**Kick-off: 1,000 ml evaporating flask for rotary evaporators**

Chemistry laboratories using our evaporator need a replaceable flask to boil solvent from samples and recover the residue. We expect to sell 10,000 a year. Works cost should stay below €12 each.

**Use**
- Nominal capacity is 1,000 ml below the joint. The normal charge is 500 ml.
- It turns at up to 280 rpm in a heated bath, its axis up to 60° from vertical. The normal charge must stay out of the neck.
- It must withstand full vacuum and carry 1 kg of contents, to cover overfilling.
- Users must see the contents. A straight spatula, 5 mm wide and 2 mm thick, must reach the whole wall of the body. The flask must drain when tipped 140° from upright.
- It meets water, ethanol, acetone and dichloromethane. Service is −80 to 200 °C with slow changes, including autoclaving at 121 °C and dry heat at 180 °C.

**Limits**
- At most 150 mm across and 225 mm long, to suit the bath and lift.
- At most 300 g empty.
- A greased joint must release by hand at 40 N or less.

**Existing equipment**
- The vapour tube ends in a ground glass NS 29/32 cone to ISO 383: 29.2 mm at the large end, 26.0 mm at the tip, 32 mm long, taper 1:10 on diameter.
- The joint clip takes a rim 39 to 42 mm across on a neck of up to 36 mm.
- The drive's push-off nut bears on the flask's end face between 32 and 36 mm diameter, and can free a tight joint.
- Laboratories have cork rings with 80 to 90 mm openings, 30 mm high, so the flask need not stand alone.

**Design reasoning**

## What loads the flask

The flask hangs from its joint, turns at a slant and is squeezed by the atmosphere. Three cases matter:

- **Vacuum:** 0.1013 N/mm² from outside. Over the 29.2 mm mouth it also draws the joint together with 0.1013 × 670 = 68 N.
- **Overhang:** 1 kg of contents beyond the neck. The bending reverses at every turn.
- **Handling:** heat, solvent, scraping, pouring and pulling a wedged joint apart.

Glass is strong in compression and weak in tension. I work to 100 N/mm² and 7 N/mm² respectively. The shape should therefore turn the vacuum into compression.

## A shape that resists vacuum and still empties

| Choice | Taken | Alternative | Why the alternative loses |
|---|---|---|---|
| Material | Borosilicate glass 3.3 | Soda-lime glass | Expands about 2.7 times as much, so heat strains it more |
| | | Polypropylene | Melts below 180 °C |
| Bottom | Spherical | Flat, 80 mm across | At 1.8 mm thick it bends to 0.75 × 0.1013 × (40/1.8)² = 38 N/mm² |
| Shoulder | Straight cone, 31° from the axis | Sphere running into the neck | Its wall meets the collar about 76° from the axis, so it drains only beyond 166° |
| Wall | 1.8 mm, thickened towards the neck | 2.8 mm throughout | Adds about 49 cm³, or 108 g, and breaks the mass limit |
| Neck | Separate socket blank, fused on | Neck drawn from the bulb | A 1.8 mm wall is too thin to grind; I want at least 2.5 mm |

The bulb is 131 mm across. The room below the ground bore is about 1,200 ml: 923 ml in the sphere, 270 ml in the shoulder and the rest above. A 120 mm bulb of the same form would hold only about 920 ml.

The shoulder angle trades length against draining. At 20° the flask would be about 247 mm long, over the limit. At 45° the shoulder would have only 5° of fall at the permitted tilt. At 31° the flask is 203 mm long and the shoulder has 19° of fall, or 18° where it thickens.

At 60° of slant, the narrowest bore lies 104.5 × cos 60° − 12.95 × sin 60° = 41 mm above the sphere's centre. Half the inner sphere alone holds 541 ml, so at rest a 500 ml charge stays below that centre and out of the neck.

## A thin bulb meets a thick neck

The bulb wall carries the vacuum easily. The sphere sees 0.1013 × 65.5 / (2 × 1.8) = 1.8 N/mm². The foot of the cone is worse, at 0.1013 × 56.1 / (1.8 × cos 31°) = 3.7 N/mm², also in compression. Buckling is far off too: a cylinder of 65.5 mm radius and 73 mm length, weaker than the shoulder, takes about 0.9 × 64,000 × (1.8/65.5)^2.5 × 65.5/73 = 6.5 N/mm² from outside. Stress alone would allow a thinner wall. I keep 1.8 mm for uneven blowing and for knocks, which I cannot calculate.

The neck needs more glass. The wall grows from 1.8 to 2.8 mm over the top 65 mm of the shoulder, with a 100 mm radius easing the start. Both blanks then meet at 37 mm outside diameter and 2.8 mm wall. The throat radii, 4 mm outside and 6.8 mm inside, nearly share a centre and so keep the wall close to 2.8 mm round the bend.

The spatula sets the length of the thickening. Over 20 mm, the inner face would lie 33.8° from the axis, and the blade would meet the mouth with its tip about 0.1 mm off the wall. Over 65 mm the face lies 31.9° from the axis. A blade flat against it leaves the throat 16.5 mm from the axis and leans 0.629 mm per millimetre of height, its width allowed for. At the mouth, 43.1 mm higher, its far side is 43.1 × 0.629 + 2.4 − 16.5 = 13.0 mm beyond the axis, where the rounded edge leaves 14.5 mm. Forming scatter of 2% in slope, height and throat together takes 0.54 + 0.54 + 0.33 = 1.4 mm of the 1.5 mm to spare.

The seam is 165 mm above the bottom. Below it, about 2 mm of straight land gives the bulb a clean place to be cracked off and fused.

With the axis horizontal, which is harsher than the brief, 1 kg at the bulb centre and the flask's own weight bend the seam with about 1.2 N·m. On a section modulus of 2,390 mm³ that is 0.5 N/mm².

## The taper is the seal, the stop and the drive

The cone is given, so the socket follows it: 29.2 mm at the mouth, tapering 1:10. A 1 mm round leads the cone in. The ground face runs 32 mm below that round and ends 1 mm past the tip of a seated cone. The bore then opens from 25.9 to 31.4 mm over about 5 mm. This relief lets the grinding tool run out and keeps the cone from bottoming before it seals.

I estimate greased friction at 0.1. That exceeds the taper's slope of 0.05, so the joint locks and carries the drive. The hand pushes the joint home with 25 N, of which 7.6 N carries the half-full flask. With the vacuum's 68 N, that seats the taper with 85.4 N. Release takes 85.4 × 0.05 / 0.15 = 28.5 N, less the empty flask's weight of 2.7 N: 26 N by hand. A dry joint at 0.3 needs 85.4 × 0.25 / 0.35 − 2.7 = 58 N, which calls for the push-off nut.

Wedging also stretches the neck. The 85.4 N becomes 570 N across the taper, or 0.21 N/mm² over 2,680 mm². Just below the bead, where the neck wall is thinnest at 3.0 mm, hoop tension is 0.21 × 14.2 / 3.0 = 1.0 N/mm².

The bead is 40.5 mm across on a 34.5 mm neck, giving the clip a 3 mm ledge. Its top keeps a flat ring from about 31 to 37 mm diameter for the nut.

## Two blanks, one piece of glass

| Piece or stage | Material | Process | What it asks of the shape |
|---|---|---|---|
| Flask: bulb blank | Borosilicate glass 3.3 | Blown while turning in a wetted two-part mould | A body of revolution, smooth blends, a straight land |
| Flask: socket blank | Same glass, 36 × 2.8 mm tube | Heated on a glass lathe, rolled on a tapered mandrel, bead gathered | Rounded corners; 0.3 mm a side left for grinding |
| Flask: joined | Same glass | Butt-fused in the flame, then annealed | Equal diameter and wall at the seam |
| Flask: bore | Same glass | Wet diamond grinding | Relief below the taper |

The cost aim decides the bulb process. At 10,000 a year a mould is shared over many flasks, while working each bulb by hand from large tube would repeat skilled labour. Stock tube supplies the socket.

The cost aim also speaks against a plastic safety coat, and the usual coats would not take 180 °C.

Nothing is bought in besides glass. Clip, nut and cork ring are existing equipment.

## Heat first, precision last

1. Blow the bulb, crack it off at its land and weigh it.
2. Form the socket with grinding stock in its bore.
3. Turn both blanks on one axis, fuse them, blow the seam smooth and true the flask while soft.
4. Anneal and check strain in polarised light.
5. Grind the taper and gauge it.
6. Check runout on a master cone, leak-test samples, wash and pack.

Grinding comes last because the flame moves the bore. Hot-formed sizes can vary by 1 to 2%, so only the taper is a fit.

## Check against the brief

| Target | Verdict |
|---|---|
| 1,000 ml | Met: about 1,200 ml below the ground bore |
| 500 ml clear of the neck at 60° | Met at rest: at least 41 mm below the narrowest bore; climb and splash at speed to be tested |
| 150 × 225 mm | Met: 131 × 203 mm, with room for forming scatter |
| 300 g | Met at the nominal wall: about 123 cm³ × 2.2 g/cm³ = 271 g; some 0.23 mm more wall all over the bulb would use up the rest, so the blown blanks must be held to a weight limit |
| Full vacuum | 3.7 N/mm² compression in the bulb wall; samples to be tested |
| 1 kg contents | 0.5 N/mm² at the seam; to be tested with the joint |
| 280 rpm | Symmetrical by form; runout to be tested |
| Drains at 140° | Met: the flattest face on the way out, the relief, lies 34.5° from the axis and drains from 124.5° |
| Spatula reach | Met at nominal sizes: the blade lies flat on the thickened shoulder and clears the mouth by 1.5 mm, of which 2% forming scatter can take 1.4 mm; reach with unevenly blown walls isn't shown and is to be tried on samples |
| Visible contents, solvents | Met by clear borosilicate glass |
| −80 to 200 °C | Met by the glass, with slow changes only |
| NS 29/32 joint | Nominal sizes met; each bore to be gauged |
| Clip and nut | Met: 40.5 mm bead for 39 to 42 mm, 34.5 mm neck for at most 36 mm, flat end ring of 31 to 37 mm for the nut's 32 to 36 mm |
| Cork ring | Met: the sphere sinks 18 mm into a 90 mm opening, and the ring is 30 mm high |
| Release at 40 N | 26 N greased, an estimate to be tested |
| €12 | Not costed; the moulded bulb, stock tube and lack of coating serve it; glass, mould share, labour and rejects have to be priced before release |

I accept these weak spots, bar the third:

- The flask cannot stand without a ring.
- A dry joint may need the nut.
- Without a coat, nothing holds the pieces if it breaks. Before release the evaporator must therefore have a clear guard round flask and bath that stops glass and hot solvent; its strength and fit have to be worked out and tested, and it adds cost to the machine. The model doesn't have this guard yet.
- The wall reaches about 5.9 mm at the bead, against 1.8 mm in the bulb, so cooling after annealing must be slow.
- Hydrofluoric acid, hot phosphoric acid and hot alkali attack the glass.

design.py (build123d, millimetres) builds the pieces and their assembly, and ends with product, the parts list, where each made piece names the folder of its shop programs. Its other words: bodies: what moves as one, the first standing still; order: each copy with the way it comes from, and how far; stands: false if it is held, hung or bolted down; mounted: what a wall, door or bench holds; part_of: the larger machine; yearly: how many are made in a year; spec: the ratings, loads, sizes and flows of such a product.

FILE: design.py
"""Pear-shaped evaporating flask, 1000 ml, NS 29/32: one glass body, a blown bulb with a ground socket fused on."""
from math import cos, radians, sin, tan

from build123d import *


glass = "borosilicate glass 3.3"
height = 203

# Bulb
bulb_d = 131
wall = 1.8
shoulder_angle = 31  # from the axis
shoulder_blend = 4
swell_d = 100  # from this bore upward the shoulder thickens to the collar's wall, slowly enough for a straight spatula
swell_blend = 100

# Collar: bulb and socket meet with the same diameter and wall
collar_d = 37
collar_wall = 2.8
seam_z = 165  # leaves the bulb a straight land to crack off and fuse on
flare_z = 1  # above the seam
flare_blend = 5

# Bore: socket NS 29/32 to ISO 383
mouth_d = 29.2
ground_length = 32
taper = 1 / 10  # on the diameter
lead_in = 1  # fire-polished round at the mouth; the full ground length lies below it
relief_blend = 3  # under the taper the bore opens out to the collar's wall

# Neck, and the bead that a size 29 joint clip hooks under
neck_foot_d = 34
neck_top_d = 34.5
bead_d = 40.5
bead_height = 7.5
bead_band = 5.2  # its straight part, above the sloped underside
bead_round = 1.8

slope = radians(shoulder_angle)
bulb_r = bulb_d / 2
collar_r = collar_d / 2
collar_bore_r = collar_r - collar_wall
throat_blend = shoulder_blend + collar_wall
socket_length = height - seam_z


def bottom_arc(inset=0):
    """Pole, equator and foot of the shoulder as (r, z), inset from the outer face."""
    radius = bulb_r - inset
    return [(0, inset), (radius, bulb_r), (radius * cos(slope), bulb_r + radius * sin(slope))]


def on_shoulder(r, inset=0):
    """The point (r, z) of the shoulder's cone, inset from the outer face."""
    return r, bulb_r + (bulb_r - inset) / sin(slope) - r / tan(slope)


def bulb_outline():
    """Pole, equator, foot of the shoulder, throat and seam as (r, z)."""
    return [*bottom_arc(), on_shoulder(collar_r), (collar_r, seam_z)]


def room_outline():
    """Pole, equator, foot of the shoulder, start of the swell, throat and seam as (r, z)."""
    swell, throat = on_shoulder(swell_d / 2, wall), on_shoulder(collar_bore_r, collar_wall)
    return [*bottom_arc(wall), swell, throat, (collar_bore_r, seam_z)]


def socket_outline():
    """Seam, start of the flare, foot and top of the neck, lower and upper edge of the bead as (r, z) from the seam."""
    return [
        (collar_r, 0),
        (collar_r, flare_z),
        (neck_foot_d / 2, socket_length - ground_length),
        (neck_top_d / 2, socket_length - bead_height),
        (bead_d / 2, socket_length - bead_band),
        (bead_d / 2, socket_length),
    ]


def bore_outline():
    """Seam, start of the relief, small end of the taper and mouth as (r, z) from the seam."""
    depth = lead_in + ground_length
    return [
        (collar_bore_r, 0),
        (collar_bore_r, flare_z),
        ((mouth_d - taper * depth) / 2, socket_length - depth),
        (mouth_d / 2, socket_length),
    ]


def corners(sketch, *points):
    """The corners of a sketch at these points."""
    return [sketch.vertices().sort_by_distance((r, z, 0))[0] for r, z in points]


def make_flask():
    """Bulb and socket as one body; the origin is the lowest point."""
    with BuildPart() as flask:
        # Round bottom, tangent shoulder and land
        pole, equator, shoulder, throat, seam = bulb_outline()
        floor, belly, shoulder_inside, swell, throat_inside, seam_inside = room_outline()
        with BuildSketch(Plane.XZ) as section:
            with BuildLine():
                ThreePointArc(pole, equator, shoulder)
                Polyline(shoulder, throat, seam, seam_inside, throat_inside, swell, shoulder_inside)
                ThreePointArc(shoulder_inside, belly, floor)
                Line(floor, pole)
            make_face()
            fillet(corners(section, throat), shoulder_blend)
            fillet(corners(section, throat_inside), throat_blend)
            fillet(corners(section, swell), swell_blend)
        revolve(axis=Axis.Z)

        # Flare, neck and bead round the ground bore
        seam, flare, neck_foot, neck_top, bead_foot, bead_top = socket_outline()
        seam_inside, relief, small_end, mouth = bore_outline()
        with BuildSketch(Plane.XZ.shift_origin((0, 0, seam_z))) as section:
            with BuildLine():
                Polyline(seam, flare, neck_foot, neck_top, bead_foot, bead_top)
                Polyline(bead_top, mouth, small_end, relief, seam_inside, seam)
            make_face()
            fillet(corners(section, flare, neck_foot), flare_blend)
            fillet(corners(section, neck_top, bead_foot, bead_top), bead_round)
            fillet(corners(section, relief), relief_blend)
            fillet(corners(section, mouth), lead_in)
        revolve(axis=Axis.Z)
    return flask.part


if __name__ == "__main__":
    assembly = Compound(children=[
        Location((0, 0, 0)) * make_flask(),  # Flask-1
    ])

# Handling: the flask is gripped by its neck; cone, clip, cork ring and funnel are other ware
grams = 271
charge_grams = 500  # half full of water
empty, filled = (round(mass * 9.81 / 1000, 1) for mass in (grams, grams + charge_grams))
cone, clip = "NS 29/32 cone", "joint clip 29"
by_neck = {"grip": "Flask-1", "at": [neck_foot_d / 2, 0, height - ground_length / 2], "source": "worked"}

product = {
    "name": "Evaporating flask, pear-shaped, 1000 ml, NS 29/32",
    "yearly": 10000,
    "pieces": {
        "Flask": {"folder": "flask", "material": glass, "finish": "clear"},
    },
    "bodies": {"flask": ["Flask-1"]},
    "order": [{"put": ["Flask-1"]}],
    "stands": False,  # it hangs by its socket from the vapour tube, or sits in a cork ring
    "mounted": ["Flask-1"],  # on the evaporator's turning cone, held by its clip
    "part_of": "rotary evaporator",
    "spec": {
        "size": [bulb_d, bulb_d, height],
        "grams": grams,
        "mates": [["Flask-1", "NS 29/32 socket"]],
        "wetted": ["Flask-1"],
        "meets": ["water", "ethanol", "acetone", "dichloromethane", "autoclave"],
        "range_c": [-80, 200],  # the glass's service range, at slow changes
        "bar": -1,  # full vacuum
        "rpm": 280,
        "loads": [
            {"in": "Flask-1", "bar": -1},
            {"on": "Flask-1", "newtons": 10, "way": [1, 0, 0], "at": [bulb_r, 0, bulb_r]},  # 1 kg of filling, overhung
        ],
        "acts": [
            {"act": "lift", "mate": "cork ring", "from": 0, "to": 100, **by_neck,
             "by": ["weight", "liquid charge"], "curve": [[0, 0], [1, filled], [100, filled]]},
            # The taper is greased: friction 0.1
            {"act": "ground joint on", "mate": cone, "from": 0, "to": ground_length, **by_neck,
             "by": ["ground taper", "grease", "weight", "liquid charge"],
             "curve": [[0, filled], [ground_length - 1, filled], [ground_length - 0.2, 10], [ground_length, 25]]},
            {"act": "twist to spread grease", "mate": cone, "from": 0, "to": 90, **by_neck,
             "by": ["ground taper", "grease"], "curve": [[0, 0], [2, 200], [10, 160], [90, 160]]},
            {"act": "clip on under the bead", "mate": clip, "from": 0, "to": 20, "hold": "Flask-1",
             "by": ["the clip's arms"], "curve": [[0, 0], [8, 20], [15, 0], [18, -5], [20, 0]], "source": "guessed"},
            {"act": "clip off", "mate": clip, "from": 20, "to": 0, "hold": "Flask-1",
             "by": ["the clip's arms"], "curve": [[20, 0], [18, 15], [15, 5], [8, -5], [0, 0]], "source": "guessed"},
            # The solvent is gone, and vacuum has drawn the taper home with 68 N more; a dry joint takes about 60 N,
            # from the push-off nut
            {"act": "ground joint off", "mate": cone, "from": ground_length, "to": 0, **by_neck,
             "by": ["ground taper", "grease", "weight"],
             "curve": [[ground_length, 0], [ground_length - 0.1, 26], [ground_length - 1, -empty], [0, -empty]]},
            # Torque of glass and charge about the grip: the charge runs from 86 degrees and has drained at 125.
            # The flask is held over the funnel, not mated with it
            {"act": "tilt to pour", "mate": "funnel", "from": 0, "to": 135, **by_neck,
             "by": ["weight", "liquid charge"],
             "curve": [[0, 0], [30, 430], [60, 740], [85, 830], [100, 480], [110, 300], [125, 210], [135, 180]]},
        ],
    },
}
